An engine plant needs a pneumatic lift-assist gripper tool for turbochargers. It will hang on a wire rope from an air balancer that is already there. One operator picks a turbocharger from a rack, turns it and holds it to the engine, all shift, indoors, in oily air and without electricity at the station.

The part has to arrive in a new attitude. The line that stood upright in the rack must lie level at the engine, the line across the gripped places, level in the rack, must stand upright, and the third line must take that one's place. The operator should not have to walk round the load for this. The castings must not be scratched. The load must stay gripped and keep its attitude if the air fails. Gripping, releasing and turning must each need both hands.

Cost matters moderately: this is a middle-priced special tool. The maker is a small machining and welding shop. It cannot pay for casting or injection tooling, and its largest mill vice opens to 150 mm.

| Item | Target or limit |
|---|---|
| Tools a year | 10 |
| Load | turbochargers up to 18 kg |
| Gripped places | 137 ± 1 mm across, between an upright round of 62 mm diameter and a level round of 90 mm that runs 12° out of square to the line across |
| Opening before gripping | at least 180 mm |
| Hold against slipping | at least 1.5 times the load, at friction 0.3 |
| Time for the full turn | at most 3 s |
| Tilt on taking the load | at most 5° |
| Release blocked | with more than 3 kg hanging |
| Pull of a hand on the tool | 200 N |
| Length, in any setting | at most 1.3 m |
| Mass, empty | at most 50 kg |
| Air | 4.8 to 6.9 bar |
| Balancer connections | 5 mm rope; three 4 mm tubes: supply, chamber feed, chamber pressure |

**Design reasoning**

**One turn instead of two**

The change of attitude settles the layout. The three lines must change places while the operator stays where he is. A quarter turn about a level axis swaps two of them and leaves the third, and two quarter turns need two drives and two sets of bearings. A single turn of 120° about the diagonal of a cube swaps all three directions at once. I take that. The axis then slopes 35.3° from level, so the boom bends down by 54.7° and the plate square to the axis faces the operator like a desk. That plate becomes the control panel.

The load should hang under the rope, or the tool dips whenever it takes a part. I carry the gripper back under the boom, so that its mid-plane at the pads, where I take the load's centre to be, lies 62 mm from the turning axis and, with the boom level, never more than 69 mm from the rope's line. The head then sits well forward and needs a counterweight. A steel block of 149 x 157 x 98 mm weighs 16.4 kg, with its centre 292 mm behind the rope. Half that mass at twice the distance would make the tool 1.31 m long before any trim, so the short, heavy weight wins. Its 149 mm width fits the vice. It slides on the boom for trim, held by a split collar, and a screw in a slot keeps it upright and on the tube.

**Hanging and trimming**

The rope's eye turns on an 8 mm pin in a swivelling clevis. With about 42 kg of tool and 18 kg of load the rope sees 60 × 9.81 = 589 N, against a 16 kN rope. The eye needs a third clip, by EN 13411-5. A 51102 thrust bearing under the lid carries the rope's pull, and a bronze bush guides the stem.

The boom is 50.8 mm aluminium tube with a 6.35 mm wall. A hand pulling 200 N at 0.7 m bends the plain tube to 140 N m / 8,800 mm³ = 16 MPa, and the head's weight adds about 7 MPa. The wall also takes M5 threads, and the bore carries the air lines. The boom passes through a square box and is clamped by a saddle and cap. Two M8 screws press with about 17 kN together, which at a dry friction of 0.3 holds 2 × 17 kN × 0.3 × 25.4 mm = 260 N m. A sideways pull on the lowest grip asks for 94 N m. Two posts inside the box limit this roll trim to 45° each way and keep the boom from sliding out.

**Turning the gripper**

The load gives 177 N × 0.816 × 0.062 m = 9 N m about the sloping axis. The gripper's own weight adds up to 11 N m by estimate, if everything lay on the same side: 20 N m in all. A cylinder on a plain crank loses half its lever at both ends of 120°. A 50 mm bore and 80 mm of travel would leave 18 N m there, short of that cautious sum. A rack keeps its lever. The same bore pulls 792 N at 4.8 bar on a 38 mm pitch radius, which is 30 N m throughout. The turn takes 79.6 mm of the 85 mm stroke. A pin in the pinion meets two adjustable screws before the piston reaches its ends.

The shaft runs in two 6005 bearings 96 mm apart, one in the panel and one in a back plate, with six pillars between. Load and gripper hang far below them. Their weight puts about 1.1 kN on the rear bearing and 0.9 kN on the front one. A hand's pull at the pads makes the first 2.3 kN, against a static rating of about 6.5 kN. The shaft is C45, bored 12 mm for the two clamp lines. At the rear bearing it bends to 86 N m / 1,450 mm³ = 59 MPa, and to about 123 MPa if a hand also pulls with 200 N at the pads. Piloted check valves shut both ends of the cylinder when the button is let go or the air fails.

**Getting enough grip**

An 80 mm cylinder pulls 2.18 kN at 4.8 bar. Pulling straight on two levers with 24.5 mm tails and pads 230 mm out, it would give 116 N a pad. That holds 70 N at friction 0.3, less than the load. For 1.5 times the load, a direct drive would need a bore of about 150 mm. I put a toggle between instead. As the pads come parallel on 137 mm work, each link carries 2.18 kN / (2 × 8.75/43) = 5.35 kN, and each pad gets 5.35 kN × 23/230 = 535 N. From there the force rises as the play closes and the jaws spring. I estimate 580 to 900 N, still to be measured.

The pads touch at 15.0 mm of a 19.8 mm stroke, and the rest takes up play and spring. Shims behind the pads set the width and make up for wear. A regulator keeps the clamp at 4.8 bar. Turned over, the load lies on one jaw and pushes the toggle's yoke aside with about 2.2 kN. Horns on the yoke carry this into the two cheeks, past the piston rod.

The jaws are 50.8 mm square tube, sawn, mitred and welded to laser-cut flanges. Closed tube resists the twist from pads hung 243 mm below the arms. Levers are milled from 7075, because they are not welded. The pads are urethane rubber, each moulded to its own round.

**Air logic**

UP and DOWN pilot a closed-centre valve that feeds the balancer's chamber, so the tool stays at its height when they are let go. CLAMP, UNCLAMP and ROTATE act only while a COM button on a side pod is held. Two sensing valves read the chamber's pressure and pass air to UNCLAMP only when it lies between half the empty tool's and 2 kg above it. A cut line therefore blocks release. A check valve on the clamp cylinder keeps the grip without supply until its air leaks. The logic valves sit on the back of the panel, which is piped and tried on the bench.

**Making ten a year**

Nearly everything is sawn, laser cut, turned, milled or TIG welded. Faces that must be true are finished after welding. The head's shroud and the gripper's covers are printed in nylon, since ten sets cannot pay for a mould. The two pads do get simple milled moulds.

Toggle, cylinder and cheeks go together first, then neck and shaft. The back plate with its rack drive follows, then the pinion, the panel and the shaft nut. Boom, box, hanger and weight come next, then the jaws and the covers, and the rope's eye last. The gripper's cover lifts off with the jaws in place, and pads change with six screws each. Each tool is proof-loaded at 36 kg, with ledges resting on the pads, as their 321 N of friction would let 353 N slip.

**Check against the brief**

The model that follows still lacks the third rope clip, the shaft's fillet, the wider button spacing or guard, the anti-tie-down valve, the rod locks, the stop valve and the yoke's limit valve that I ask for. No tool may go to the plant until all of these are in and tried. Whether the new air lines to the gripper fit through the shaft's 12 mm bore, beside the clamp's two, must be checked first.

- Ten a year: no casting or injection tooling beyond the pads' two milled moulds. The head's 189 mm wide plates must be clamped to the mill's table, as the vice opens to 150 mm.
- Load of 18 kg: carried in the workings above; to be confirmed by the proof load.
- Gripped places: pads moulded to both rounds, 137 mm apart. Full force over ±1 mm is to be tested. Only urethane touches the castings; trials must show them unscratched.
- Opening: met, 212 mm at the pads' narrowest point, against 180 mm.
- Slipping: 2 × 535 N × 0.3 / 177 N = 1.8 before friction in the joints; to be tested by pulling.
- Change of attitude: met by the 120° turn. Its time is set at the throttles, for about 2 s; to be tested.
- Tilt: about 3.4° with the empty tool trimmed level, if the tool's own centre lies 240 mm below the pin as I estimate; to be tested.
- Hold if the air fails: missed. Only trapped air keeps the grip and the attitude, and a slow leak can lose both. It takes the rod locks to meet this.
- Release block: set at 2 kg; to be tested, as are the two-hand buttons and how long the trapped air holds.
- Both hands: missed. One hand can span the 212 mm from COM to the low pod's buttons, and COM can be tied down. It takes 260 mm or a guard, by ISO 13851, and an anti-tie-down valve.
- Hand pull: a grip's root sees 56 MPa and its M5 screw about 0.8 kN. The collar slips below a friction of 0.11, to be tested oily.
- Length: 1,145 mm with the weight fully out, which leaves 155 mm for the locks and the heavier counterweight; to be checked with them in.
- Mass: the pieces add up to about 42 kg, against 38 kg first estimated. The locks, the added valves and the heavier counterweight may bring 8 kg more at most; to be weighed with them in.
- Air and connections: met for the 5 mm rope, the three 4 mm tubes and 6.9 bar, as the cylinders are rated for 10. Forces are worked at 4.8 bar; the grip needs 4.0 bar behind the regulator, to be measured.
- All shift, oily air, no electricity: all controls are pneumatic, and the cylinders' seals are NBR. Fatigue at the welds, the boom's holes and the shaft's sharp shoulder, which needs a fillet, must be worked out.
- Cost: not costed; parts and shop hours must be priced before release.

Some weak spots stay open. Levelling the empty tool uses about 90 of the 95 mm of outward trim. The weight trims fore and aft only, so the tool leans as the gripper swings round; how far has to be worked out. Trapped air, with no brake or mechanical lock, holds both the turn and the grip, so a slow leak matters. Both cylinders must get spring-applied rod locks, the clamp's closing when its air fails and the other whenever ROTATE is let go. Their holding force has to be worked out, and they add length, mass, cost and, with only about 5 mm of trim left, a heavier counterweight, which the model still lacks too. There is no grip sensor and no stop button. A latching stop valve on the panel must vent the buttons and both locks, and shut the balancer's feed line. Its place and its piping have to be worked out together with the locks. Pad force depends on play in the toggle, so pads and shims need regular checks. An air limit valve on the yoke must block UP unless the jaws are open or the yoke stands in its gripping range, which has to be measured.

design.py (build123d, millimetres) builds the pieces and their assembly, and ends with product, the parts list, where each made piece names the folder of its shop programs. Its other words: bodies: what moves as one, the first standing still; joins: how the copies of a body hold; joints: a tree, each at 0 in the pose drawn; stops: copies that meet at the end of a range; loops: pins that close a linkage; couples: gears, screws, belts and cables; cables: drawn only; order: each copy with the way it comes from, and how far; show: about six seconds of the product at work; stands: false if it is held, hung or bolted down; mounted: what a wall, door or bench holds; carries: the load of its use; yearly: how many are made in a year; spec: the ratings, loads, sizes and flows of such a product; drives: what moves each axis; tools: tool points with their payload. Part 1 of 4:

FILE: design.py
"""Cable-hung pneumatic lift-assist gripper for turbochargers of up to 18 kg."""
from functools import cache
from math import acos, atan, atan2, cos, degrees, hypot, pi, radians, sin, sqrt, tan

from build123d import *


# ---- Threads and screw heads
PITCH = {3: 0.5, 4: 0.7, 5: 0.8, 6: 1, 8: 1.25, 10: 1.5, 12: 1.75}
CLEAR = {3: 3.4, 4: 4.5, 5: 5.5, 6: 6.6, 8: 9, 10: 11, 12: 13.5}
CAP_HEAD = {4: 7, 5: 8.5, 6: 10, 8: 13, 10: 16, 12: 18}
HEX_KEY = {3: 2.5, 4: 3, 5: 4, 6: 5, 8: 6, 10: 8, 12: 10}
COUNTERBORE = {5: 9.5, 6: 11, 8: 14}
SUNK_HEAD = 2.24  # ISO 10642 head, in diameters
LEAD_IN = 0.5
RUN_FIT, PRESS_FIT, RING_FIT = 0.04, 0.05, 0.02  # bearing rings and m6 pins sit in seats that are RING_FIT under size
BUSH_PLAY = 0.1  # as reamed; pressing a bush in takes 0.04 of it
DOWEL_D, DOWEL_L, DOWEL_HOLE = 6, 16, 8  # ISO 2338
DOWEL_SEAT, DOWEL_SLIP = DOWEL_D - RING_FIT, DOWEL_D + 0.05
SEAM_LEG, SEAM_CROWN = 3.5, 1  # fillet welds, and how far corner welds stand proud

# ---- Hanger
PIN_HEIGHT, TIP = 693.3, 6.5
TIP_RANGE, ROLL_RANGE = [-102, 86], 45  # the eye swings until the rope meets the lid or the weight
ROPE_D, ROPE_TOP, ROPE_TAIL, ROPE_BLEND = 5, 275, 242, 20
EYE_R, EYE_ANGLE, THIMBLE_R, THIMBLE_W, EYE_BUSH_L = 13, 13, 9, 8, 8.6
CLIP_HEIGHTS = (57, 216)
CLEVIS_D, CLEVIS_H, CLEVIS_FOOT_D, CLEVIS_FOOT_H, CLEVIS_LIFT = 19, 35, 21, 2.5, 0.3
CLEVIS_SLOT, CLEVIS_FLOOR, CLEVIS_PIN_D, CLEVIS_PIN_Z = 9, 7, 8, 24
CLEVIS_PIN_L, CLEVIS_SPLIT_D, CLEVIS_SPLIT_Z = 24, 2, -20.5
JOURNAL_D, STEM_D, STEM_L, STEM_RELIEF_D, STEM_RELIEF_W = 15, 12, 46, 9.4, 3
STEM_WASHER_T, STEM_SPLIT_D, STEM_SPLIT_Z = 2.5, 3.2, -40.5  # castle nut DIN 935 and split pin ISO 1234
HANGER_BUSH_D, HANGER_BUSH_L, HANGER_BUSH_BORE = 19, 16, JOURNAL_D + BUSH_PLAY
THRUST_D, THRUST_H = 28, 9  # thrust ball bearing 51102
THRUST_SEAT, THRUST_SEAT_H, THRUST_ROOM = THRUST_D - RING_FIT, 3, THRUST_D + 1  # the seat takes the fixed race only; cage and shaft washer turn clear
CUP_FLANGE_D, CUP_FLANGE_T, CUP_D, CUP_H, CUP_WALL = 50, 3, 30, 24, 1.5
CUP_SCREWS = [(14, -14), (-14, 14)]

# ---- Box, about the boom's axis
BOX, BOX_WALL, BOX_R, BOX_TOP, BOX_BOTTOM, FLOOR_T = 101.6, 6.35, 1, 120, -39, 6
BOX_BORE, WELD_LEDGE = 51.2, 2  # welded caps stand in by the ledge that takes the seam
LID_T, LID_PLUG_H, LID_R, LID_EDGE, LID_PLUG_R, LID_SCREW_DROP, LID_THREAD = 6, 20, 2, 1, 3, 16, 15.5
LID_H, LID_PLUG = LID_T + LID_PLUG_H, BOX - 2 * BOX_WALL - 0.5
FITTINGS = [(-29, -17), (-29, 15), (-29, 35)]
FITTING_THREAD, FITTING_PITCH, FITTING_DEPTH, FITTING_H = 10, 1, 10, 12  # the lid is a bulkhead, with M10 x 1 push-in fittings on both sides
COLLAR_D, COLLAR_W, COLLAR_GAP, COLLAR_SCREW_X, COLLAR_SEAT, COLLAR_THREAD = 80, 19, 1.5, 32.5, 9.5, 12  # blind threads, which leave no feather edge at the rim
COLLAR_EDGE, SADDLE_SEAM = 1, (4, 42)  # the saddle's seams: where they start below the split, and their arc, in degrees
POST_D, POST_SEAT, POST_SINK = 14, 24.3, 7
POST_Y = BOX / 2 - BOX_WALL - POST_D / 2 - 0.3
POST_L = round((BOX / 2 - BOX_WALL - POST_D / 2 * cos(radians(ROLL_RANGE))) / sin(radians(ROLL_RANGE)) - POST_SEAT, 1)

# ---- Boom and counterweight
TUBE_D, TUBE_WALL = 50.8, 6.35  # 2 inch tube
BEND = degrees(atan(sqrt(2)))  # puts the rotate axis on the diagonal of a cube
KNEE_Y, ELBOW_R, KNEE_V, STUB_W = -379, 57.2, 146, 32
ELBOW_LEG = ELBOW_R * tan(radians(BEND / 2))
SEAM = (8, 1.6)
WINDOW_D, WINDOW_SEAT_D, WINDOW_SEAT_Z, WINDOW_GROMMET_L = 20, 24, 22, 6  # way in for the air lines
WEIGHT_W, WEIGHT_H, WEIGHT_T, WEIGHT_R, WEIGHT_Y, WEIGHT_RISE = 149, 157, 98, 2, 243, 33
WEIGHT_BORE, BOOM_TAIL, TRIM_RANGE = 51.2, 40, [-10, 95]  # the weight slides on the boom to trim the balance
BOOM_FRONT, BOOM_REAR = KNEE_Y + ELBOW_LEG, WEIGHT_Y + WEIGHT_T + BOOM_TAIL
KEEPER_D, KEEPER_IN, KEEPER_PLAY = 8, 25, 0.5  # a screw in a slot under the boom keeps the weight upright, and on the boom with its collar slack
KEEPER_SLOT_Y, KEEPER_SLOT_L, KEEPER_SLOT_W = WEIGHT_Y + KEEPER_IN + sum(TRIM_RANGE) / 2, TRIM_RANGE[1] - TRIM_RANGE[0] + KEEPER_D, KEEPER_D + KEEPER_PLAY
WEIGHT_COLLAR_D, WEIGHT_COLLAR_THREAD = 76.2, 15
WEIGHT_COLLAR_PCR = (TUBE_D + WEIGHT_COLLAR_D) / 4

# ---- Head: x across the face plate, y up it, z toward the operator, about the rotate axis
BLOCK, BLOCK_H, BLOCK_R, BLOCK_ROOM, BLOCK_ROOM_R, BLOCK_THREAD, BLOCK_COVER_T = 82.6, 63, 1, 62, 10, 9, 2
FOOT_L, FOOT_T, FOOT_R, FOOT_NOTCH, FOOT_NOTCH_R = 108, 8, 2, 52, 6.5  # the foot is one piece with the block, and notched for the stub's weld
BLOCK_HOLE, STUB_SOCKET_D, STUB_SOCKET, STUB_BEVEL, STUB_SEAM_LEG = 38, 51, 8, 2, 4
STUB_L = KNEE_V - ELBOW_LEG - BLOCK / 2 + STUB_SOCKET
SHROUD_X, SHROUD_TOP, SHROUD_BOTTOM, SHROUD_CORNER, SHROUD_DEPTH = 99, 112, -274, 45, 141
SHROUD_WALL, SHROUD_R, SHROUD_EDGE, SHROUD_HEEL, SHROUD_GAP = 4, 6, 3, (40, 14), 0.5
LIP_W, LIP_T, LIP_NOTCH, RIB, SHROUD_HOLE = 12, 5, 94, 3, 110
TAB_AT, TAB_R = (71, -125), 16
SHROUD_SKEW = 35  # the halves are built askew, as they nest in the printer
PLATE_T, PLATE_SPACE = 10, 96
BACK_Z = -PLATE_T - PLATE_SPACE
PILLAR_X, PILLAR_ROWS = 83, (34, -74, -254)
PILLAR_D, PILLAR_PILOT_D, PILLAR_PILOT_L, PILLAR_THREAD = 16, 12, 2, 19
INDICATOR_AT, INDICATOR_THREAD, INDICATOR_PITCH = (0, -125), 20, 1.5
ACCESS_AT, ACCESS_D = (0, -70), 9
SPARE_HOLES = [(-84, -101), (-81, -161), (-62, -167), (-81, -200), (-72, -202), (-81, -225), (86, -94), (83, -100), (51, -144), (83, -164), (83, -181), (75, -199), (83, -221)]
PIN_HOLES = [(73, -193), (72, -204)]
LABEL_T, LABEL_R = 0.5, 1
DATA_PLATE, DATA_PLATE_Y, DATA_PLATE_PITCH = (98, 53), -186, (89, 44)
WARNING_PLATE, WARNING_PLATE_Y, WARNING_PLATE_PITCH = (50, 19), -86, 41


def four(x, y):
    """The corners of a rectangle about the origin."""
    return [(x, y), (-x, y), (-x, -y), (x, -y)]


def ring(r, count, start=0):
    """Even points on a circle."""
    return [(r * cos(radians(start + 360 * k / count)), r * sin(radians(start + 360 * k / count))) for k in range(count)]


def moved(points, x, y, angle=0):
    """Points turned about the origin, then shifted."""
    c, s = cos(radians(angle)), sin(radians(angle))
    return [(x + p * c - q * s, y + p * s + q * c) for p, q in points]


WEIGHT_SCREWS = ring(WEIGHT_COLLAR_PCR, 4, 45)[2:]  # into the lower half of the collar
BLOCK_SCREWS, FOOT_SCREWS, FOOT_DOWELS = four(36, 36), four(33, 48), four(35, 35)[1::2]
PILLARS = [(side * PILLAR_X, y) for y in PILLAR_ROWS for side in (1, -1)]
TAB_SCREWS = [(side * TAB_AT[0], TAB_AT[1]) for side in (1, -1)]
DATA_HOLES = four(DATA_PLATE_PITCH[0] / 2, DATA_PLATE_PITCH[1] / 2)
WARNING_HOLES = [(side * WARNING_PLATE_PITCH / 2, 0) for side in (1, -1)]
LABEL_SCREWS = moved(DATA_HOLES, 0, DATA_PLATE_Y) + moved(WARNING_HOLES, 0, WARNING_PLATE_Y)

# ---- Pods: y toward the grip
POD_L, POD_W, POD_H, POD_R, POD_EDGE = 88, 58, 33, 20, 2
POD_X, POD_Y, LOW_POD_Y = 71, -21, -244
PODS = [(POD_X, POD_Y, -90), (-POD_X, POD_Y, 90), (0, LOW_POD_Y, 180)]
BUTTONS = [(-26, 8.5), (0, 0), (26, 8.5)]
BUTTON_THREAD, BUTTON_PITCH, BUTTON_DEPTH, BUTTON_TRAVEL, BUTTON_WAY = 16, 1, 12, 3, 16  # M16 x 1 panel valves
POD_SCREWS, POD_SINK, GRIP_SCREW = [(-17, -19), (17, -19)], 5.5, (0, 18)  # the grip's screw goes through its spigot into the face plate
GRIP_D, GRIP_L, GRIP_END_R, GRIP_Z = 32, 146, 8, 17
GRIP_SPIGOT_D, GRIP_SPIGOT_L, GRIP_SOCKET, GRIP_BORE, GRIP_BORE_L = 24, 17.5, 18, 19, 150
LEGEND_W, LEGEND_L, LEGEND_R = 24, 21, 6


def on_pods(points):
    """Where points of a pod fall on the face plate, for all three pods."""
    return [p for pod in PODS for p in moved(points, *pod)]


# ---- Rotate drive, all of it
ROTATE_RANGE = 120
BEARING_BORE, BEARING_D, BEARING_W, BEARING_RING, BEARING_FLOAT = 25, 47, 12, 32, 0.2  # ball bearing 6005
HOUSING_D, HOUSING_FLANGE_D, HOUSING_FLANGE_T, HOUSING_BORE, HOUSING_PCR, TUBE_WAY = 56, 84, 6, 43, 35, 11
GROMMET_SQUEEZE, GROMMET_WALL, GROMMET_LIP, GROMMET_L = 0.3, 1.2, 1.5, 15
HOUSING_SCREWS, TUBE_WAYS = ring(HOUSING_PCR, 4), ring(HOUSING_PCR, 4, 45)
MODULE, TEETH, BACKLASH, GEAR_W, GEAR_Z = 2, 38, 0.15, 20, -72
PITCH_R = MODULE * TEETH / 2
GEAR_EDGE, GEAR_HUB_D, GEAR_L = 1, 42, 36
GEAR_BACK_Z = GEAR_Z - GEAR_W / 2
KEY_W, KEY_H, KEY_L, KEY_SEAT, KEY_TOP, KEY_WAY = 8, 7, 32, 4, 15.8, 8.05  # DIN 6885 key 8 x 7; 57 MPa on its flank at 6.9 bar
SPACER_D, SPACER_BORE = 31.5, 25.2
REAR_SPACER_L = GEAR_BACK_Z - (BACK_Z + HOUSING_FLANGE_T)
FRONT_SPACER_L = -PLATE_T - HOUSING_FLANGE_T - (GEAR_BACK_Z + GEAR_L)
DOG_D, DOG_L, DOG_R, DOG_START = 10, 24, 27, -75  # a pin in the pinion's back runs between two stop screws; set against the first, it also times the teeth
DOG_AT = ring(DOG_R, 1, DOG_START)
END_SCREW_L, END_SCREW_Z = 70, 18
END_BLOCK_L, END_BLOCK_W, END_BLOCK_H, END_BLOCK_AT, END_BLOCK_THREAD = 26, 18, 25, 54, 9.5
END_BLOCKS = [(*moved([(DOG_R, side * END_BLOCK_AT)], 0, 0, angle)[0], angle + 90 * side) for angle, side in ((DOG_START, -1), (DOG_START + ROTATE_RANGE, 1))]
END_BLOCK_HOLES = [(-7, 0), (7, 0)]
END_BLOCK_SCREWS = [p for block in END_BLOCKS for p in moved(END_BLOCK_HOLES, *block)]
RACK_H, RACK_L, RACK_START, RACK_GAPS, RACK_THREAD, RACK_RESERVE = 20, 129, -111.5, range(-15, 3), 15, 2.5  # the piston stops short of both its ends by the reserve
RACK_AXIS = RACK_H / 2 - MODULE
RACK_SET_SCREW = (RACK_AXIS, 7)
GUIDE_X, GUIDE_W, GUIDE_L, GUIDE_H, GUIDE_PLAY, GUIDE_THREAD = 48, 24, 40, 52, 0.1, 12
GUIDE_SCREWS, GUIDE_DOWELS = [(7, -13), (7, 13)], [(18, -13), (18, 13)]  # the dowels fix the mesh
BRACKET, BRACKET_T, BRACKET_R, BRACKET_BORE, BRACKET_SCREW_X, BRACKET_THREAD = 68, 20, 2, 32, 12, 12
PISTON_T, CYLINDER_END = 12, 12
PORT_D, PORT_PITCH, PORT_DEPTH = 13.16, 1.337, 8  # G1/4
ROTATE_CYLINDER = dict(bore=50, stroke=85, side=64, length=125, holes=50, thread=14, rod=20, out=8, rod_screw=10, rod_thread=15, boss=7, ports=(11, 11))
CLAMP_CYLINDER = dict(bore=80, stroke=20, side=98, length=63.5, holes=77, thread=0, rod=25, out=10, rod_screw=12, rod_thread=20, boss=0, ports=(16, 20))
CYLINDER_X, CYLINDER_Y = PITCH_R + RACK_AXIS, RACK_START - RACK_RESERVE - ROTATE_CYLINDER["out"]
BRACKET_DOWEL = (CYLINDER_X, CYLINDER_Y + BRACKET_T / 2)  # the bracket swivels on it into line with the guide, and is then screwed tight
BRACKET_SCREWS = moved([(BRACKET_SCREW_X, 0), (-BRACKET_SCREW_X, 0)], *BRACKET_DOWEL)
BACK_DOWELS = moved(GUIDE_DOWELS, GUIDE_X, 0) + [BRACKET_DOWEL]
BACK_WINDOWS = [(28, 72, 56, 48), (-67, -2, 34, 46), (42, -68, 64, 52), (-35, -94, 70, 56), (0, -195, 142, 126)]  # centre, width, height; the valves are reached through them
BACK_WINDOW_R = 10

# ---- Valves, on the back of the face plate, all of it
MAIN_VALVE, SMALL_VALVE, LOGIC_VALVE, MANIFOLD = (72, 22, 29), (56, 14, 19), (40, 14, 19), (64, 24, 19)
VALVE_EAR, VALVE_THREAD, COLLET_D, COLLET_L = 4, 7.1, 7, 4  # every port is a push-in one


def port_row(names, pitch, y=0):
    return {name: (pitch * (k - (len(names) - 1) / 2), y) for k, name in enumerate(names)}


VALVES = {  # size, ports, place
    "Lift valve": (MAIN_VALVE, port_row("XAPY", 12), (-54, -94, 0)),
    "Clamp valve": (MAIN_VALVE, port_row("XAPBY", 12), (-54, -118, 0)),
    "Rotate valve": (MAIN_VALVE, port_row("APXB", 12), (-54, -142, 0)),
    "Regulator": (SMALL_VALVE, port_row("PA", 16), (-48, -162, 0)),
    "Run valve": (SMALL_VALVE, port_row("XPA", 8), (-48, -178, 0)),
    "Run branch": (SMALL_VALVE, port_row("PABCD", 8), (-48, -194, 0)),
    "Sense valve": (SMALL_VALVE, port_row("XPAY", 8), (-48, -210, 0)),
    "Interlock valve": (SMALL_VALVE, port_row("PXAB", 8), (-48, -226, 0)),
    "AND valve": (LOGIC_VALVE, port_row("XAY", 8), (-54, -242, 0)),
    "Com branch": (SMALL_VALVE, port_row("ABCP", 8), (-6, -170, 90)),
    "Up shuttle": (LOGIC_VALVE, port_row("XAY", 8), (44, -60, 0)),
    "Down shuttle": (LOGIC_VALVE, port_row("XAY", 8), (44, -76, 0)),
    "Com shuttle": (LOGIC_VALVE, port_row("XAY", 8), (44, -92, 0)),
    "Manifold": (MANIFOLD, port_row("ABCDEF", 8, 6) | port_row("GHIJK", 8, -6), (-41, -67, 0)),
}
SHUTTLES = [name for name in VALVES if name.endswith("shuttle")]


def valve_ears(size):
    return [(side * (size[0] / 2 - VALVE_EAR), 0) for side in (1, -1)]


MAIN_VALVE_SCREWS = [p for size, _, place in VALVES.values() if size == MAIN_VALVE for p in moved(valve_ears(size), *place)]
LOGIC_VALVE_SCREWS = [p for size, _, place in VALVES.values() if size != MAIN_VALVE for p in moved(valve_ears(size), *place)]

# ---- Shaft and neck
NECK_X, GRIPPER_Y = 86, 281
HUB_D, HUB_T, HUB_BORE = 104, 12, 30
HUB_Z = -NECK_X * sqrt(3) + HUB_T
SHAFT_FLANGE_D, SHAFT_FLANGE_T, SHAFT_PILOT_L, SHAFT_SHOULDER_D, SHAFT_BORE, SHAFT_PCR = 72, 10, 5, 31, 12, 28
SHAFT_SCREWS, SHAFT_DOWEL = ring(SHAFT_PCR, 6, 30), (SHAFT_PCR, 0)
SHAFT_SEAT = round(BACK_Z + HOUSING_FLANGE_T - BEARING_W - HUB_Z, 2)
SHAFT_NUT_Z = round(-PLATE_T - HOUSING_FLANGE_T + BEARING_W - HUB_Z, 2)
SHAFT_PITCH, SHAFT_RELIEF_D, SHAFT_RELIEF_W, SHAFT_NUT_H = 1.5, 22.8, 3, 7  # lock nut KM 5, M25 x 1.5
TAB_WASHER_D, TAB_WASHER_T, TAB_SLOT_W, TAB_SLOT_DEPTH, TAB_SLOT_L = 42, 1.25, 5.2, 2.5, 20  # tab washer MB 5
SHAFT_RELIEF_Z, SHAFT_L, SHAFT_KEY_Z = SHAFT_NUT_Z - 2.5, SHAFT_NUT_Z + 10.5, GEAR_BACK_Z + GEAR_L / 2 - HUB_Z
TAB_SLOT_Z = SHAFT_NUT_Z - 3 + TAB_SLOT_L / 2

# ---- Gripper: x toward the fingers, y across the jaws, z along their pivots
COVER_REAR, COVER_FRONT, COVER_Y, COVER_Z, COVER_WALL, COVER_R = 48, 163.5, 100, 59, 4, 5
COVER_WINDOW_X, COVER_WINDOW_Y, COVER_WINDOW_Z, COVER_HOLE, COVER_BOSS_W = 128, 24, 43.5, 24, 12
TRAY_SCREWS, COVER_GAP = [(69, 61), (69, -61)], 0.4
CHEEK_REAR, CHEEK_FRONT, CHEEK_Y, CHEEK_Z, CHEEK_T, CHEEK_R, CHEEK_THREAD = 52.5, 157.5, 84, 42.5, 12, 16, 14
CHEEK_MID, FRAME_Z, PLATE_R, INNER_R = CHEEK_Z + CHEEK_T / 2, CHEEK_Z + CHEEK_T, 2, 3.5
CLAMP_X, CLAMP_BED_W, CLAMP_BED_DEPTH = 105, 106, 6.6  # the cylinder's face, and its bed in each cheek
CLAMP_REAR, CLAMP_HOLE_AT = CLAMP_X - CLAMP_CYLINDER["length"], CLAMP_CYLINDER["holes"] / 2
LUG_L, LUG_W, LUG_H, LUG_THREAD = 20, 15, 11.5, 13.5
SIDE_FRONT, SIDE_SCREWS, SIDE_BORE = 124, (60, 78, 96, 114), 38
NECK_L = GRIPPER_Y - NECK_X - CHEEK_Y - PLATE_T
BRIDGE_X, BRIDGE_W, BRIDGE_T, BRIDGE_NOTCH, BRIDGE_SCREW_Y = 151, 44, 8, 52, 14
PIVOT, PIVOT_D, JAW_OPEN = (138, 64.5), 18, 15
PIVOT_HEAD, PIVOT_GROOVE, PIVOT_SINK_D, PIVOT_SINK = (24, 2.5), (17, 1.2, 1.5), 27, 3  # groove: diameter, thickness of circlip DIN 471, end
PIVOT_GRIP = 2 * (FRAME_Z - PIVOT_SINK)
BUSH_D, BUSH_L, BUSH_FLANGE_D, BUSH_FLANGE_T = 20, 17, 26, 1  # wrapped PTFE-lined bushes ISO 3547
LEVER_H, LEVER_HUB_R, LEVER_FACE, LEVER_HEEL, LEVER_R, LEVER_THREAD = 82.6, 15, 20, 6, 2, 9.2
TAIL, TAIL_BLEND, FORK_H, FORK_SLOT, FORK_PLAY = (-24.5, 4.6), 8.5, 35.6, 15.6, 0.5  # the tail lets the jaws close past parallel
LINK_L, LINK_W, LINK_T, LINK_R, LINK_BLEND, LINK_BUSH_D = 43, 12, 15, 12, 5, 16
LINK_PIN_D, LINK_PIN_HEAD, LINK_PIN_GROOVE = 14, (18, 2.5), (9, 1.1, 2.5)  # for clip DIN 6799 9
FORK_DEPTH = 2 * LINK_R + FORK_PLAY
YOKE_T, YOKE_PIN_Y, YOKE_HORN_W, YOKE_HORN_Z, YOKE_PLAY, HORN_WAY_DEPTH = 2 * LINK_R, 27, 12, 46.5, 0.1, 4.5
YOKE_SHUT, YOKE_SOCKET_D, YOKE_SOCKET = CLAMP_X + LINK_R + FORK_PLAY, CLAMP_CYLINDER["rod"] + 0.1, CLAMP_CYLINDER["out"] - FORK_PLAY


def yoke_at(angle):
    """Where the yoke's pins stand when the jaws are open by an angle."""
    x, y = moved([TAIL], *PIVOT, angle)[0]
    return x + sqrt(LINK_L ** 2 - (y - YOKE_PIN_Y) ** 2)


# The pads come parallel as they touch work 137 wide. The levers turn on, take up the pins' play and spring the jaws, until each pad presses with 580 to 900 N.
# Shims suit the pads to the work and take up their wear, so that the piston grips short of its end.
TAIL_OPEN, YOKE_OPEN = moved([TAIL], *PIVOT, JAW_OPEN)[0], yoke_at(JAW_OPEN)
CLAMP_GRIP, CLAMP_STROKE = YOKE_OPEN - yoke_at(0), YOKE_OPEN - YOKE_SHUT
STOP_D, STOP_L, STOP_THREAD, STOP_GROOVE, STOP_SLOT = 12, 66.5, 24, (10.5, 2, 7), (2, 2.5)

# ---- Jaws, about the pivot, y outward
SQUARE, SQUARE_WALL, SQUARE_R = 50.8, 3.2, 0.5  # 2 inch square tube
FLANGE_W, FLANGE_H, FLANGE_T, FINGER_FLANGE_T, FLANGE_R = 70, 84, 6, 8, 1
VENT_D = 8  # lets the air out of an arm while it is welded shut
FLANGE_SCREWS = [(19 * (k - 1.5), z) for z in (34.5, -34.5) for k in range(4)]
CORNER_SCREWS, INNER_SCREWS = [FLANGE_SCREWS[k] for k in (0, 3, 4, 7)], [FLANGE_SCREWS[k] for k in (1, 2, 5, 6)]
FLANGE_SEAM_L, CAP_SEAM_W, KINK_SEAM_W = 60, 6, 10
FINGER_X, FINGER_Y, FINGER_TOP, FINGER_KINK, FINGER_TIP, FINGER_TIP_T, SKIN_T = 230.5, 86.5, 36, -43, -275, 10, 3
ARM_ROOT = LEVER_FACE + FLANGE_T
ARM_END = FINGER_X - SQUARE / 2 - FINGER_FLANGE_T - FLANGE_T
ARM_L, ARM_ANGLE = hypot(ARM_END - ARM_ROOT, FINGER_Y), degrees(atan2(FINGER_Y, ARM_END - ARM_ROOT))
TAPER_START = SQUARE / 2 - SQUARE_WALL - 0.2
TAPER_ANGLE = degrees(atan2(TAPER_START + SQUARE / 2 - FINGER_TIP_T, FINGER_KINK - FINGER_TIP))
TAPER_L = round((FINGER_KINK - FINGER_TIP) / cos(radians(TAPER_ANGLE)))
RISER_T, RISER_L, RISER_Z = 20, 48, -248
CARRIER_W, CARRIER_L, CARRIER_T, PAD_Z = 80, 123, 6, -243
PAD_SCREWS = [(x, y) for x in (33.5, -33.5) for y in (-41, 0, 41)]
PAD_L, PAD_R = 120, 3
PAD_PLATE_W, PAD_PLATE_L, PAD_PLATE_T, PAD_HOLE, SHIM_T = 77, 117, 6, 12, 2  # the urethane is cast on a tapped plate
CRADLE_PAD = dict(height=50, radius=45, depth=10, slope=12, width=CARRIER_W)
GROOVE_PAD = dict(height=54, radius=31, depth=16, slope=0, width=66)
PAD_BASE = 16
PAD_CORES, PAD_CORE_D, PAD_SKIN = [(20 * i, 22 * k) for i in (-1, 0, 1) for k in range(-2, 3)], 10, 12  # the mould's pins locate the plate and keep the walls under 25

DOWN = (Align.CENTER, Align.CENTER, Align.MAX)
UP = (Align.CENTER, Align.CENTER, Align.MIN)
ORIGIN = [(0, 0)]


# ---- Features. Holes go into a plane, against its normal.
def level(z):
    return Plane.XY.offset(z)


def under(z):
    return Plane((0, 0, z), x_dir=(1, 0, 0), z_dir=(0, 0, -1))


def drilled(plane, points, d, depth):
    with Locations(plane), Locations(*points):
        Cylinder(d / 2, depth, align=DOWN, mode=Mode.SUBTRACT)


def core_depth(depth, pitch):
    return depth + 2 * pitch


def tapped(plane, points, d, depth):
    """A blind thread, with the core hole that runs on below it."""
    drilled(plane, points, d, depth)
    drilled(plane, points, d - PITCH[d], core_depth(depth, PITCH[d]))


def countersunk(plane, points, d, depth):
    drilled(plane, points, CLEAR[d], depth)
    with Locations(plane), Locations(*points):
        Cone(0, SUNK_HEAD * d / 2, SUNK_HEAD * d / 2, align=DOWN, mode=Mode.SUBTRACT)


def dowel_hole(plane, points):
    """A blind reamed hole, which slips over a dowel."""
    drilled(plane, points, DOWEL_SLIP, DOWEL_HOLE + 1)


def bored(plane, points, d, depth):
    """A seat with its lead-in."""
    drilled(plane, points, d, depth)
    with Locations(plane), Locations(*points):
        Cone(d / 2, d / 2 + LEAD_IN, LEAD_IN, align=DOWN, mode=Mode.SUBTRACT)


def boss(plane, points, d, height):
    with Locations(plane), Locations(*points):
        Cylinder(d / 2, height, align=UP)


def half_section(points):
    """The sketch of a turned piece, from its (diameter, z) corners."""
    with BuildSketch(Plane.XZ, mode=Mode.PRIVATE) as sketch:
        with BuildLine():
            Polyline(*[(d / 2, z) for d, z in points], close=True)
        make_face()
    return sketch.sketch


def rounded(w, h, r, plane=Plane.XY):
    with BuildSketch(plane, mode=Mode.PRIVATE) as sketch:
        RectangleRounded(w, h, r)
    return sketch.sketch


def hexagon(flats, plane=Plane.XY):
    with BuildSketch(plane, mode=Mode.PRIVATE) as sketch:
        RegularPolygon(flats / 2, 6, major_radius=False)
    return sketch.sketch


def square_tube(side, wall, r, plane=Plane.XY):
    with BuildSketch(plane, mode=Mode.PRIVATE) as sketch:
        RectangleRounded(side, side, r)
        Rectangle(side - 2 * wall, side - 2 * wall, mode=Mode.SUBTRACT)
    return sketch.sketch


def round_tube(plane=Plane.XY):
    with BuildSketch(plane, mode=Mode.PRIVATE) as sketch:
        Circle(TUBE_D / 2)
        Circle(TUBE_D / 2 - TUBE_WALL, mode=Mode.SUBTRACT)
    return sketch.sketch


def sleeve(d, bore, length, z=0):
    with BuildPart() as piece:
        revolve(half_section([(bore, z), (d, z), (d, z + length), (bore, z + length)]), Axis.Z)
    return piece.part


def holed_plate(w, h, t, r, points=(), d=0):
    with BuildPart() as piece:
        extrude(rounded(w, h, r), t)
        if points:
            drilled(level(t), points, d, t)
    return piece.part


def side_planes(reach, z):
    """The four upright faces of a square piece."""
    return [Plane((reach * x, reach * y, z), z_dir=(x, y, 0)) for x, y in ((1, 0), (0, 1), (-1, 0), (0, -1))]


# ---- Hanger and box
def make_clevis():
    """The nut is tightened against the journal's shoulder, which leaves the swivel its play, and is then pinned."""
    relief = -LID_H - STEM_RELIEF_W
    with BuildPart() as piece:
        revolve(half_section([(0, -STEM_L), (STEM_D - 2.4, -STEM_L), (STEM_D, 1.2 - STEM_L), (STEM_D, relief), (STEM_RELIEF_D, relief), (STEM_RELIEF_D, -LID_H),
                              (JOURNAL_D - 0.6, -LID_H), (JOURNAL_D, 0.3 - LID_H), (JOURNAL_D, CLEVIS_LIFT), (CLEVIS_FOOT_D, CLEVIS_LIFT),
                              (CLEVIS_FOOT_D, CLEVIS_FOOT_H), (CLEVIS_D, CLEVIS_FOOT_H + 1), (CLEVIS_D, CLEVIS_H - 1), (CLEVIS_D - 2, CLEVIS_H), (0, CLEVIS_H)]), Axis.Z)
        with Locations((0, 0, CLEVIS_FLOOR)):
            Box(CLEVIS_SLOT, CLEVIS_FOOT_D, CLEVIS_H, align=UP, mode=Mode.SUBTRACT)
        drilled(Plane.YZ.offset(CLEVIS_D), [(0, CLEVIS_PIN_Z)], CLEVIS_PIN_D + 0.1, 2 * CLEVIS_D)
        drilled(Plane.YZ.offset(STEM_D), [(0, STEM_SPLIT_Z)], STEM_SPLIT_D, 2 * STEM_D)
    return piece.part


def make_eye_bush():
    """Fills the thimble, so that the eye turns on the pin"""
    return sleeve(2 * THIMBLE_R + 0.09, CLEVIS_PIN_D + 0.1, EYE_BUSH_L, -EYE_BUSH_L / 2)


def make_hanger_bush():
    d = HANGER_BUSH_D + PRESS_FIT
    with BuildPart() as piece:
        revolve(half_section([(HANGER_BUSH_BORE, -HANGER_BUSH_L), (d - 2 * LEAD_IN, -HANGER_BUSH_L), (d, LEAD_IN - HANGER_BUSH_L), (d, 0), (HANGER_BUSH_BORE, 0)]), Axis.Z)
    return piece.part


def make_bearing_cup():
    bore = CUP_D - 2 * CUP_WALL
    with BuildPart() as piece:
        revolve(half_section([(0, -CUP_H), (CUP_D, -CUP_H), (CUP_D, -CUP_FLANGE_T), (CUP_FLANGE_D, -CUP_FLANGE_T), (CUP_FLANGE_D, 0),
                              (bore + 2, 0), (bore, -1), (bore, CUP_WALL - CUP_H), (0, CUP_WALL - CUP_H)]), Axis.Z)
        drilled(Plane.XY, CUP_SCREWS, CLEAR[5], CUP_FLANGE_T)
    return piece.part


def make_lid():
    with BuildPart() as piece:
        extrude(rounded(BOX, BOX, LID_R), -LID_T)
        extrude(rounded(LID_PLUG, LID_PLUG, LID_PLUG_R), -LID_H)
        chamfer(piece.faces().sort_by(Axis.Z)[0].edges(), LEAD_IN)
        chamfer(piece.faces().sort_by(Axis.Z)[-1].edges(), LID_EDGE)
        bored(Plane.XY, ORIGIN, HANGER_BUSH_D, LID_H)
        drilled(under(-LID_H), ORIGIN, THRUST_ROOM, THRUST_H - THRUST_SEAT_H)
        bored(under(THRUST_H - THRUST_SEAT_H - LID_H), ORIGIN, THRUST_SEAT, THRUST_SEAT_H)
        drilled(Plane.XY, CUP_SCREWS, CLEAR[5], LID_H)
        drilled(Plane.XY, FITTINGS, FITTING_THREAD - FITTING_PITCH, LID_H)
        for z in (0, FITTING_DEPTH - LID_H):
            drilled(level(z), FITTINGS, FITTING_THREAD, FITTING_DEPTH)
        for face in side_planes(LID_PLUG / 2, -LID_SCREW_DROP):
            tapped(face, ORIGIN, 8, LID_THREAD)
    return piece.part


def make_box():
    with BuildPart() as piece:
        extrude(square_tube(BOX, BOX_WALL, BOX_R, level(BOX_BOTTOM + FLOOR_T)), BOX_TOP - LID_T - BOX_BOTTOM - FLOOR_T)
        drilled(Plane.XZ.offset(BOX / 2), ORIGIN, BOX_BORE, BOX)
        for face in side_planes(BOX / 2, BOX_TOP - LID_SCREW_DROP):
            drilled(face, ORIGIN, CLEAR[8], BOX_WALL)
    return piece.part


def make_box_floor():
    return holed_plate(BOX - WELD_LEDGE, BOX - WELD_LEDGE, FLOOR_T, LID_R)


def half_disc():
    with BuildSketch(mode=Mode.PRIVATE) as sketch:
        Circle(COLLAR_D / 2)
        with Locations((0, COLLAR_GAP / 2)):
            Rectangle(2 * COLLAR_D, COLLAR_D, align=(Align.CENTER, Align.MIN), mode=Mode.INTERSECT)
    return sketch.sketch


COLLAR_SCREWS = [(side * COLLAR_SCREW_X, COLLAR_W / 2) for side in (1, -1)]


def collar_seats():
    """Notches for the screw heads, open to the rim."""
    with BuildSketch(Plane.XZ.offset(-COLLAR_SEAT), mode=Mode.PRIVATE) as sketch:
        with Locations(*[(x * COLLAR_D / 2 / COLLAR_SCREW_X, z) for x, z in COLLAR_SCREWS]):
            SlotCenterToCenter(COLLAR_D - 2 * COLLAR_SCREW_X, COUNTERBORE[8])
    return sketch.sketch


def half_collar():
    with BuildPart(mode=Mode.PRIVATE) as half:
        extrude(half_disc(), COLLAR_W)
        chamfer(half.faces().sort_by(Axis.Z)[-1].edges().filter_by(GeomType.CIRCLE), COLLAR_EDGE)
        drilled(level(COLLAR_W), ORIGIN, TUBE_D, COLLAR_W)
    return half.part


def make_saddle():
    with BuildPart() as piece:
        add(half_collar())
        tapped(Plane.XZ.offset(-COLLAR_GAP / 2), COLLAR_SCREWS, 8, COLLAR_THREAD)
    return piece.part


def make_collar_cap():
    with BuildPart() as piece:
        add(half_collar())
        drilled(Plane.XZ, COLLAR_SCREWS, CLEAR[8], COLLAR_D)
        extrude(collar_seats(), COLLAR_D, dir=(0, 1, 0), mode=Mode.SUBTRACT)
    return piece.part


def make_stop_post():
    with BuildPart() as piece:
        Cylinder(POST_D / 2, POST_L, align=UP)
        drilled(level(POST_L), ORIGIN, CLEAR[5], POST_L)
        drilled(level(POST_L), ORIGIN, COUNTERBORE[5], POST_SINK)
    return piece.part


# ---- Boom and counterweight
POSTS = [(0, POST_Y), (0, -POST_Y)]


def make_boom():
    with BuildPart() as piece:
        extrude(round_tube(Plane.XZ.offset(-BOOM_REAR)), BOOM_REAR - BOOM_FRONT)
        drilled(level(TUBE_D / 2), ORIGIN, WINDOW_D, TUBE_D / 2)
        drilled(level(TUBE_D / 2), ORIGIN, WINDOW_SEAT_D, TUBE_D / 2 - WINDOW_SEAT_Z)
        with BuildSketch():
            with Locations((0, KEEPER_SLOT_Y)):
                SlotOverall(KEEPER_SLOT_L, KEEPER_SLOT_W, rotation=90)
        extrude(amount=-TUBE_D, mode=Mode.SUBTRACT)
        drilled(level(TUBE_D / 2), POSTS, POST_D + 1, TUBE_D / 2 - POST_SEAT)
        drilled(level(TUBE_D / 2), POSTS, 5, TUBE_D / 2)
    return piece.part


def make_stub():
    with BuildPart() as piece:
        extrude(round_tube(), STUB_L)
    return piece.part


KEEPER = Plane((0, WEIGHT_RISE - WEIGHT_H / 2, -KEEPER_IN), x_dir=(1, 0, 0), z_dir=(0, -1, 0))


def make_counterweight():
    """Its face is z = 0, toward the box."""
    with BuildPart() as piece:
        with BuildSketch():
            with Locations((0, WEIGHT_RISE)):
                RectangleRounded(WEIGHT_W, WEIGHT_H, WEIGHT_R + 1)
        extrude(amount=-WEIGHT_T)
        fillet([e for f in piece.faces().filter_by(Axis.Z) for e in f.edges()], WEIGHT_R)
        bored(Plane.XY, ORIGIN, WEIGHT_BORE, WEIGHT_T)
        bored(under(-WEIGHT_T), ORIGIN, WEIGHT_BORE, LEAD_IN)
        drilled(Plane.XY, WEIGHT_SCREWS, CLEAR[6], WEIGHT_T)
        drilled(KEEPER, ORIGIN, KEEPER_D, WEIGHT_H / 2 - WEIGHT_RISE)
    return piece.part


def foot_outline():
    with BuildSketch(mode=Mode.PRIVATE) as sketch:
        RectangleRounded(BLOCK, FOOT_L, FOOT_R)
        with Locations((0, BLOCK / 2)):
            RectangleRounded(FOOT_NOTCH, FOOT_L, FOOT_NOTCH_R, align=(Align.CENTER, Align.MIN), mode=Mode.SUBTRACT)
    return sketch.sketch


STUB_FACE = Plane((0, BLOCK / 2, STUB_W), x_dir=(1, 0, 0), z_dir=(0, 1, 0))


def make_head_block():
    """The stub stands in a socket, with a bevel and a fillet weld all round: 13 MPa with the load."""
    with BuildPart() as piece:
        extrude(rounded(BLOCK, BLOCK, BLOCK_R), BLOCK_H)
        extrude(foot_outline(), FOOT_T)
        extrude(rounded(BLOCK_ROOM, BLOCK_ROOM, BLOCK_ROOM_R), BLOCK_H, mode=Mode.SUBTRACT)
        drilled(STUB_FACE, ORIGIN, BLOCK_HOLE, BLOCK / 2)
        drilled(STUB_FACE, ORIGIN, STUB_SOCKET_D, STUB_SOCKET)
        with Locations(STUB_FACE):
            Cone(STUB_SOCKET_D / 2, STUB_SOCKET_D / 2 + STUB_BEVEL, STUB_BEVEL, align=DOWN, mode=Mode.SUBTRACT)
        tapped(level(BLOCK_H), BLOCK_SCREWS, 4, BLOCK_THREAD)
        drilled(level(FOOT_T), FOOT_SCREWS, CLEAR[6], FOOT_T)
        dowel_hole(under(0), [(x, -y) for x, y in FOOT_DOWELS])
    return piece.part


def make_block_cover():
    return holed_plate(BLOCK, BLOCK, BLOCK_COVER_T, BLOCK_R, BLOCK_SCREWS, CLEAR[4])


# ---- Head
def head_outline(inset, plane=Plane.XY):
    """The shroud's outline, drawn in by inset."""
    x, top, bottom = SHROUD_X - inset, SHROUD_TOP - inset, SHROUD_BOTTOM + inset
    corner = SHROUD_CORNER - inset * (2 - sqrt(2))
    with BuildSketch(plane, mode=Mode.PRIVATE) as sketch:
        Polygon((-x, bottom), (x, bottom), (x, top - corner), (x - corner, top), (corner - x, top), (-x, top - corner), align=None)
        fillet(sketch.vertices(), max(SHROUD_R - inset, 2))
    return sketch.sketch


def make_face_plate():
    front, back = Plane.XY, level(-PLATE_T + PILLAR_PILOT_L + 0.2)
    with BuildPart() as piece:
        extrude(head_outline(SHROUD_WALL + SHROUD_GAP), -PLATE_T)
        bored(under(-PLATE_T), ORIGIN, HOUSING_D, PLATE_T)
        countersunk(front, PILLARS, 8, PLATE_T)
        drilled(back, PILLARS, PILLAR_PILOT_D, PLATE_T)
        drilled(front, TUBE_WAYS, TUBE_WAY, PLATE_T)
        drilled(front, [ACCESS_AT], ACCESS_D, PLATE_T)
        drilled(front, on_pods(BUTTONS), BUTTON_WAY, PLATE_T)
        drilled(front, FOOT_DOWELS, DOWEL_SEAT, PLATE_T)
        tapped(under(-PLATE_T), [(x, -y) for x, y in MAIN_VALVE_SCREWS + LOGIC_VALVE_SCREWS], 4, VALVE_THREAD)
        drilled(front, [INDICATOR_AT], INDICATOR_THREAD, PLATE_T)
        for d, points in FACE_THREADS.items():
            drilled(front, points, d, PLATE_T)
    return piece.part


FACE_THREADS = {3: LABEL_SCREWS + PIN_HOLES, 4: SPARE_HOLES, 5: HOUSING_SCREWS + on_pods(POD_SCREWS + [GRIP_SCREW]), 6: FOOT_SCREWS, 8: TAB_SCREWS}
BACK_HOLES = {6: moved(GUIDE_SCREWS, GUIDE_X, 0) + END_BLOCK_SCREWS, 8: BRACKET_SCREWS}


def make_back_plate():
    with BuildPart() as piece:
        extrude(head_outline(SHROUD_WALL + SHROUD_GAP), -PLATE_T)
        with BuildSketch():
            for x, y, w, h in BACK_WINDOWS:
                with Locations((x, y)):
                    RectangleRounded(w, h, BACK_WINDOW_R)
        extrude(amount=-PLATE_T, mode=Mode.SUBTRACT)
        bored(Plane.XY, ORIGIN, HOUSING_D, PLATE_T)
        countersunk(under(-PLATE_T), [(x, -y) for x, y in PILLARS], 8, PLATE_T)
        drilled(Plane.XY, PILLARS, PILLAR_PILOT_D, PILLAR_PILOT_L + 0.2)
        drilled(Plane.XY, BACK_DOWELS, DOWEL_SEAT, PLATE_T)
        drilled(Plane.XY, HOUSING_SCREWS, 5, PLATE_T)
        for d, points in BACK_HOLES.items():
            drilled(Plane.XY, points, CLEAR[d], PLATE_T)
    return piece.part


def make_pillar():
    pilot, end = PILLAR_PILOT_D - 0.1, PLATE_SPACE + PILLAR_PILOT_L
    with BuildPart() as piece:
        revolve(half_section([(0, -PILLAR_PILOT_L), (pilot - 1, -PILLAR_PILOT_L), (pilot, LEAD_IN - PILLAR_PILOT_L), (pilot, 0), (PILLAR_D, 0),
                              (PILLAR_D, PLATE_SPACE), (pilot, PLATE_SPACE), (pilot, end - LEAD_IN), (pilot - 1, end), (0, end)]), Axis.Z)
        tapped(level(end), ORIGIN, 8, PILLAR_THREAD)
        tapped(under(-PILLAR_PILOT_L), ORIGIN, 8, PILLAR_THREAD)
    return piece.part


def make_bearing_housing():
    pilot, seat, floor = HOUSING_D - RUN_FIT, BEARING_D - RING_FIT, HOUSING_FLANGE_T - BEARING_W - BEARING_FLOAT
    with BuildPart() as piece:
        revolve(half_section([(HOUSING_BORE, 0.2 - PLATE_T), (pilot - 1, 0.2 - PLATE_T), (pilot, 0.7 - PLATE_T), (pilot, 0), (HOUSING_FLANGE_D, 0), (HOUSING_FLANGE_D, HOUSING_FLANGE_T),
                              (seat + 1, HOUSING_FLANGE_T), (seat, HOUSING_FLANGE_T - LEAD_IN), (seat, floor), (HOUSING_BORE, floor)]), Axis.Z)
        drilled(level(HOUSING_FLANGE_T), HOUSING_SCREWS, CLEAR[5], HOUSING_FLANGE_T)
        drilled(level(HOUSING_FLANGE_T), TUBE_WAYS, TUBE_WAY, HOUSING_FLANGE_T)
    return piece.part


SHAFT_SEATS = [(SHAFT_KEY_Z, KEY_L, KEY_W, KEY_SEAT), (TAB_SLOT_Z, TAB_SLOT_L, TAB_SLOT_W, TAB_SLOT_DEPTH)]


def make_shaft():
    pilot = HUB_BORE - RUN_FIT
    with BuildPart() as piece:
        revolve(half_section([(SHAFT_BORE, -SHAFT_PILOT_L), (pilot - 1, -SHAFT_PILOT_L), (pilot, LEAD_IN - SHAFT_PILOT_L), (pilot, 0), (SHAFT_FLANGE_D, 0), (SHAFT_FLANGE_D, SHAFT_FLANGE_T),
                              (SHAFT_SHOULDER_D, SHAFT_FLANGE_T), (SHAFT_SHOULDER_D, SHAFT_SEAT), (BEARING_BORE, SHAFT_SEAT), (BEARING_BORE, SHAFT_RELIEF_Z), (SHAFT_RELIEF_D, SHAFT_RELIEF_Z),
                              (SHAFT_RELIEF_D, SHAFT_RELIEF_Z + SHAFT_RELIEF_W), (BEARING_BORE, SHAFT_RELIEF_Z + SHAFT_RELIEF_W), (BEARING_BORE, SHAFT_L - 1), (BEARING_BORE - 2, SHAFT_L), (SHAFT_BORE, SHAFT_L)]), Axis.Z)
        drilled(level(SHAFT_FLANGE_T), SHAFT_SCREWS, CLEAR[6], SHAFT_FLANGE_T)
        drilled(level(SHAFT_FLANGE_T), [SHAFT_DOWEL], DOWEL_SLIP, SHAFT_FLANGE_T)
        for z, length, width, depth in SHAFT_SEATS:
            with BuildSketch(Plane.YZ.offset(BEARING_BORE / 2 - depth)):
                with Locations((0, z)):
                    SlotOverall(length, width, rotation=90)
            extrude(amount=depth, mode=Mode.SUBTRACT)
    return piece.part


def make_pinion():
    base, root, tip = PITCH_R * cos(radians(20)), PITCH_R - 1.25 * MODULE, PITCH_R + MODULE

    def half_angle(r):
        roll = acos(base / r)
        return (pi * MODULE - 2 * BACKLASH) / (4 * PITCH_R) + tan(radians(20)) - radians(20) - tan(roll) + roll

    def polar(r, angle):
        return r * cos(angle), r * sin(angle)

    radii = [base + 0.3, (base + PITCH_R) / 2, PITCH_R, PITCH_R + MODULE / 2, tip]
    foot, step = half_angle(radii[0]) + 0.1 / root, 2 * pi / TEETH
    with BuildPart() as piece:
        with BuildSketch():
            with BuildLine():
                for k in range(TEETH):
                    for side in (-1, 1):
                        flank = [polar(r, k * step + side * half_angle(r)) for r in radii]
                        Line(polar(root, k * step + side * foot), flank[0])
                        Spline(*flank)
                    ThreePointArc(*[polar(tip, k * step + side * half_angle(tip)) for side in (-1, 0, 1)])
                    ThreePointArc(polar(root, k * step + foot), polar(root, (k + 0.5) * step), polar(root, (k + 1) * step - foot))
            make_face()
        extrude(amount=GEAR_W)
        revolve(half_section([(2 * (tip - GEAR_EDGE), 0), (2 * (tip + GEAR_EDGE), 0), (2 * (tip + GEAR_EDGE), 2 * GEAR_EDGE)]), Axis.Z, mode=Mode.SUBTRACT)  # leads the teeth into the rack
        boss(Plane.XY, ORIGIN, GEAR_HUB_D, GEAR_L)
        bored(under(0), ORIGIN, BEARING_BORE + 0.03, GEAR_L)
        Box(KEY_TOP, KEY_WAY, GEAR_L, align=(Align.MIN, Align.CENTER, Align.MIN), mode=Mode.SUBTRACT)
        drilled(level(GEAR_W), DOG_AT, DOG_D - RING_FIT, GEAR_W)
    return piece.part


def make_rear_spacer():
    return sleeve(SPACER_D, SPACER_BORE, REAR_SPACER_L)


def make_front_spacer():
    return sleeve(SPACER_D, SPACER_BORE, FRONT_SPACER_L)


RACK_GAP_Y = [k * pi * MODULE - RACK_START for k in RACK_GAPS]


def make_rack():
    """Its pitch line is the y axis, and its teeth point to -x."""
    half, slope, root = pi * MODULE / 4, tan(radians(20)), 1.25 * MODULE
    with BuildPart() as piece:
        with BuildSketch():
            with Locations((-MODULE, 0)):
                Rectangle(RACK_H, RACK_L, align=Align.MIN)
            with Locations(*[(0, y) for y in RACK_GAP_Y]):
                Polygon((-MODULE, -half - MODULE * slope), (root, root * slope - half), (root, half - root * slope), (-MODULE, half + MODULE * slope), align=None, mode=Mode.SUBTRACT)
        extrude(amount=GEAR_W / 2, both=True)
        tapped(Plane.XZ, [(RACK_AXIS, 0)], 10, RACK_THREAD)
        drilled(level(GEAR_W / 2), [RACK_SET_SCREW], 5, GEAR_W / 2)
    return piece.part

GUIDE_SLOT_Z, GUIDE_SLOT_X = GEAR_Z - BACK_Z, PITCH_R - MODULE + RACK_H + GUIDE_PLAY / 2 - GUIDE_X


def make_rack_guide():
    """The rack's back runs greased in its slot."""
    with BuildPart() as piece:
        Box(GUIDE_W, GUIDE_L, GUIDE_H, align=(Align.MIN, Align.CENTER, Align.MIN))
        with Locations((0, 0, GUIDE_SLOT_Z)):
            Box(2 * GUIDE_SLOT_X, GUIDE_L, GEAR_W + 2 * GUIDE_PLAY, mode=Mode.SUBTRACT)
        tapped(under(0), GUIDE_SCREWS, 6, GUIDE_THREAD)
        dowel_hole(under(0), GUIDE_DOWELS)
    return piece.part


END_SCREW = Plane((END_BLOCK_L / 2, 0, END_SCREW_Z), z_dir=(1, 0, 0))


def make_end_block():
    with BuildPart() as piece:
        Box(END_BLOCK_L, END_BLOCK_W, END_BLOCK_H, align=UP)
        drilled(END_SCREW, ORIGIN, 8, END_BLOCK_L)
        tapped(under(0), END_BLOCK_HOLES, 6, END_BLOCK_THREAD)
    return piece.part


BRACKET_HOLES = four(ROTATE_CYLINDER["holes"] / 2, ROTATE_CYLINDER["holes"] / 2)
BRACKET_FOOT_HOLES = [(side * BRACKET_SCREW_X, BRACKET_T / 2) for side in (1, -1)]


def make_cylinder_bracket():
    with BuildPart() as piece:
        extrude(rounded(BRACKET, BRACKET, BRACKET_R), BRACKET_T)
        drilled(level(BRACKET_T), ORIGIN, BRACKET_BORE, BRACKET_T)
        drilled(level(BRACKET_T), BRACKET_HOLES, CLEAR[8], BRACKET_T)
        tapped(Plane.XZ.offset(BRACKET / 2), BRACKET_FOOT_HOLES, 8, BRACKET_THREAD)
        dowel_hole(Plane.XZ.offset(BRACKET / 2), [(0, BRACKET_T / 2)])
    return piece.part


def make_pod():
    top = level(POD_H)
    with BuildPart() as piece:
        extrude(rounded(POD_L, POD_W, POD_R), POD_H)
        fillet(piece.faces().sort_by(Axis.Z)[-1].edges(), POD_EDGE)
        drilled(top, BUTTONS, BUTTON_THREAD, BUTTON_DEPTH)
        drilled(top, BUTTONS, BUTTON_THREAD - BUTTON_PITCH, POD_H)
        drilled(top, POD_SCREWS, COUNTERBORE[5], POD_SINK)
        drilled(top, POD_SCREWS, CLEAR[5], POD_H)
        countersunk(top, [GRIP_SCREW], 5, POD_H)
        drilled(Plane.XZ.offset(-POD_W / 2 + GRIP_SOCKET), [(0, GRIP_Z)], GRIP_SPIGOT_D, GRIP_SOCKET)
    return piece.part


GRIP_HOLE_Z = GRIP_SCREW[1] - POD_W / 2


def make_grip():
    """Knurled all along."""
    spigot = GRIP_SPIGOT_D - RUN_FIT
    with BuildPart() as piece:
        revolve(half_section([(0, -GRIP_SPIGOT_L), (spigot - 1, -GRIP_SPIGOT_L), (spigot, LEAD_IN - GRIP_SPIGOT_L), (spigot, 0), (GRIP_D, 0), (GRIP_D, GRIP_L), (0, GRIP_L)]), Axis.Z)
        fillet(piece.faces().sort_by(Axis.Z)[-1].edges(), GRIP_END_R)
        drilled(under(-GRIP_SPIGOT_L), ORIGIN, GRIP_BORE, GRIP_BORE_L)
        drilled(Plane.XZ.offset(GRIP_D), [(0, GRIP_HOLE_Z)], CLEAR[5], 2 * GRIP_D)
    return piece.part


def make_legend_plate():
    with BuildPart() as piece:
        with BuildSketch() as outline:
            Rectangle(LEGEND_W, LEGEND_L, align=(Align.CENTER, Align.MAX))
            fillet(outline.vertices().group_by(Axis.Y)[0], LEGEND_R)
            Circle(LEGEND_W / 2)
            Circle(BUTTON_THREAD / 2 + 0.2, mode=Mode.SUBTRACT)
        extrude(amount=LABEL_T)
    return piece.part


def make_data_plate():
    return holed_plate(*DATA_PLATE, LABEL_T, LABEL_R, DATA_HOLES, CLEAR[3])


def make_warning_plate():
    return holed_plate(*WARNING_PLATE, LABEL_T, LABEL_R, WARNING_HOLES, CLEAR[3])


def shroud_body(inset, front):
    """The shroud's skin drawn in by inset, up to the height front."""
    back, (run, rise) = inset - SHROUD_DEPTH, SHROUD_HEEL
    with BuildPart(mode=Mode.PRIVATE) as body:
        extrude(head_outline(inset, level(back)), front - back)
        heel = Plane((0, SHROUD_BOTTOM + run, back), x_dir=(1, 0, 0), z_dir=(0, rise, run))
        split(bisect_by=heel, keep=Keep.TOP)
        if not inset:
            fillet([e for f in body.faces() if abs(f.normal_at().Z) > 0.5 for e in f.edges()], SHROUD_EDGE)
    return body.part


@cache
def make_right_shroud():
    inside = SHROUD_WALL + SHROUD_GAP + RIB
    with BuildPart() as piece:
        add(shroud_body(0, LIP_T))
        add(shroud_body(SHROUD_WALL, -PLATE_T - SHROUD_GAP - RIB), mode=Mode.SUBTRACT)
        extrude(head_outline(SHROUD_WALL), -PLATE_T - SHROUD_GAP, mode=Mode.SUBTRACT)  # the groove that takes the face plate
        extrude(head_outline(inside - SHROUD_GAP), -2 * PLATE_T, mode=Mode.SUBTRACT)
        extrude(head_outline(LIP_W), LIP_T, mode=Mode.SUBTRACT)
        with BuildSketch():
            with Locations(TAB_AT):
                RegularPolygon(TAB_R, 8, major_radius=False, rotation=22.5)
                Rectangle(SHROUD_X - SHROUD_EDGE - TAB_AT[0], 2 * TAB_R, align=(Align.MIN, Align.CENTER))
                Circle(CLEAR[8] / 2, mode=Mode.SUBTRACT)
        extrude(amount=LIP_T)
        with Locations((SHROUD_X, POD_Y, -SHROUD_GAP), (0, SHROUD_BOTTOM, -SHROUD_GAP)):
            Box(LIP_NOTCH, LIP_NOTCH, 2 * LIP_T, align=UP, mode=Mode.SUBTRACT)
        drilled(under(-SHROUD_DEPTH), ORIGIN, SHROUD_HOLE, SHROUD_WALL)
        split(bisect_by=Plane.YZ.offset(SHROUD_GAP / 2), keep=Keep.TOP)  # in halves, which slide onto the face plate
        add(piece.part, rotation=(0, 0, SHROUD_SKEW), mode=Mode.REPLACE)
    return piece.part


def make_left_shroud():
    with BuildPart() as piece:
        add(make_right_shroud())
        mirror(about=Plane.YZ, mode=Mode.REPLACE)
    return piece.part


# ---- Neck and gripper
def make_hub():
    with BuildPart() as piece:
        Cylinder(HUB_D / 2, HUB_T, align=DOWN)
        chamfer(piece.edges().filter_by(GeomType.CIRCLE), 1)
        bored(Plane.XY, ORIGIN, HUB_BORE, HUB_T)
        drilled(Plane.XY, SHAFT_SCREWS, 6, HUB_T)
        drilled(Plane.XY, [SHAFT_DOWEL], DOWEL_SEAT, HUB_T)
    return piece.part


def make_neck():
    with BuildPart() as piece:
        extrude(round_tube(level(-TUBE_D)), NECK_L + TUBE_D)
        split(bisect_by=Plane((0, 0, 0), z_dir=(sin(radians(BEND)), 0, cos(radians(BEND)))), keep=Keep.TOP)
    return piece.part


SIDE_HOLES = [(x, side * CHEEK_MID) for side in (1, -1) for x in SIDE_SCREWS]
COVER_SCREWS = [(x, CHEEK_MID) for x in SIDE_SCREWS[::3]]
CLAMP_HOLES = four(CLAMP_HOLE_AT, CLAMP_HOLE_AT)
BRIDGE_HOLES = four(BRIDGE_SCREW_Y, CHEEK_MID)
PIVOTS = [(PIVOT[0], side * PIVOT[1]) for side in (1, -1)]
FROM_REAR = (Align.MIN, Align.CENTER, Align.CENTER)


def strip(rear, front, width, r, y=0):
    """A rounded rectangle between two places along x."""
    with BuildSketch(mode=Mode.PRIVATE) as sketch:
        with Locations(((rear + front) / 2, y)):
            RectangleRounded(front - rear, width, r)
    return sketch.sketch


def make_side_plate():
    with BuildPart() as piece:
        extrude(strip(CHEEK_REAR, SIDE_FRONT, 2 * FRAME_Z, PLATE_R), PLATE_T)
        drilled(level(PLATE_T), [(NECK_X, 0)], SIDE_BORE, PLATE_T)
        drilled(level(PLATE_T), SIDE_HOLES, CLEAR[5], PLATE_T)
    return piece.part


CHEEK_EDGE_HOLES = [Plane((x, side * CHEEK_Y, CHEEK_T / 2), z_dir=(0, side, 0)) for x in SIDE_SCREWS for side in (1, -1)] \
    + [Plane((BRIDGE_X, side * BRIDGE_SCREW_Y, CHEEK_T / 2), z_dir=(1, 0, 0)) for side in (1, -1)]
LUG_HOLES = [Plane((CLAMP_X, side * CLAMP_HOLE_AT, CLAMP_HOLE_AT - CHEEK_Z), z_dir=(-1, 0, 0)) for side in (1, -1)]


def cheek_outline():
    with BuildSketch(mode=Mode.PRIVATE) as sketch:
        with Locations((CHEEK_REAR, 0)):
            Rectangle(CHEEK_FRONT - CHEEK_REAR, 2 * CHEEK_Y, align=(Align.MIN, Align.CENTER))
        fillet(sketch.vertices().group_by(Axis.X)[-1], CHEEK_R)
        add(strip(BRIDGE_X, COVER_FRONT, BRIDGE_NOTCH, INNER_R), mode=Mode.SUBTRACT)
    return sketch.sketch
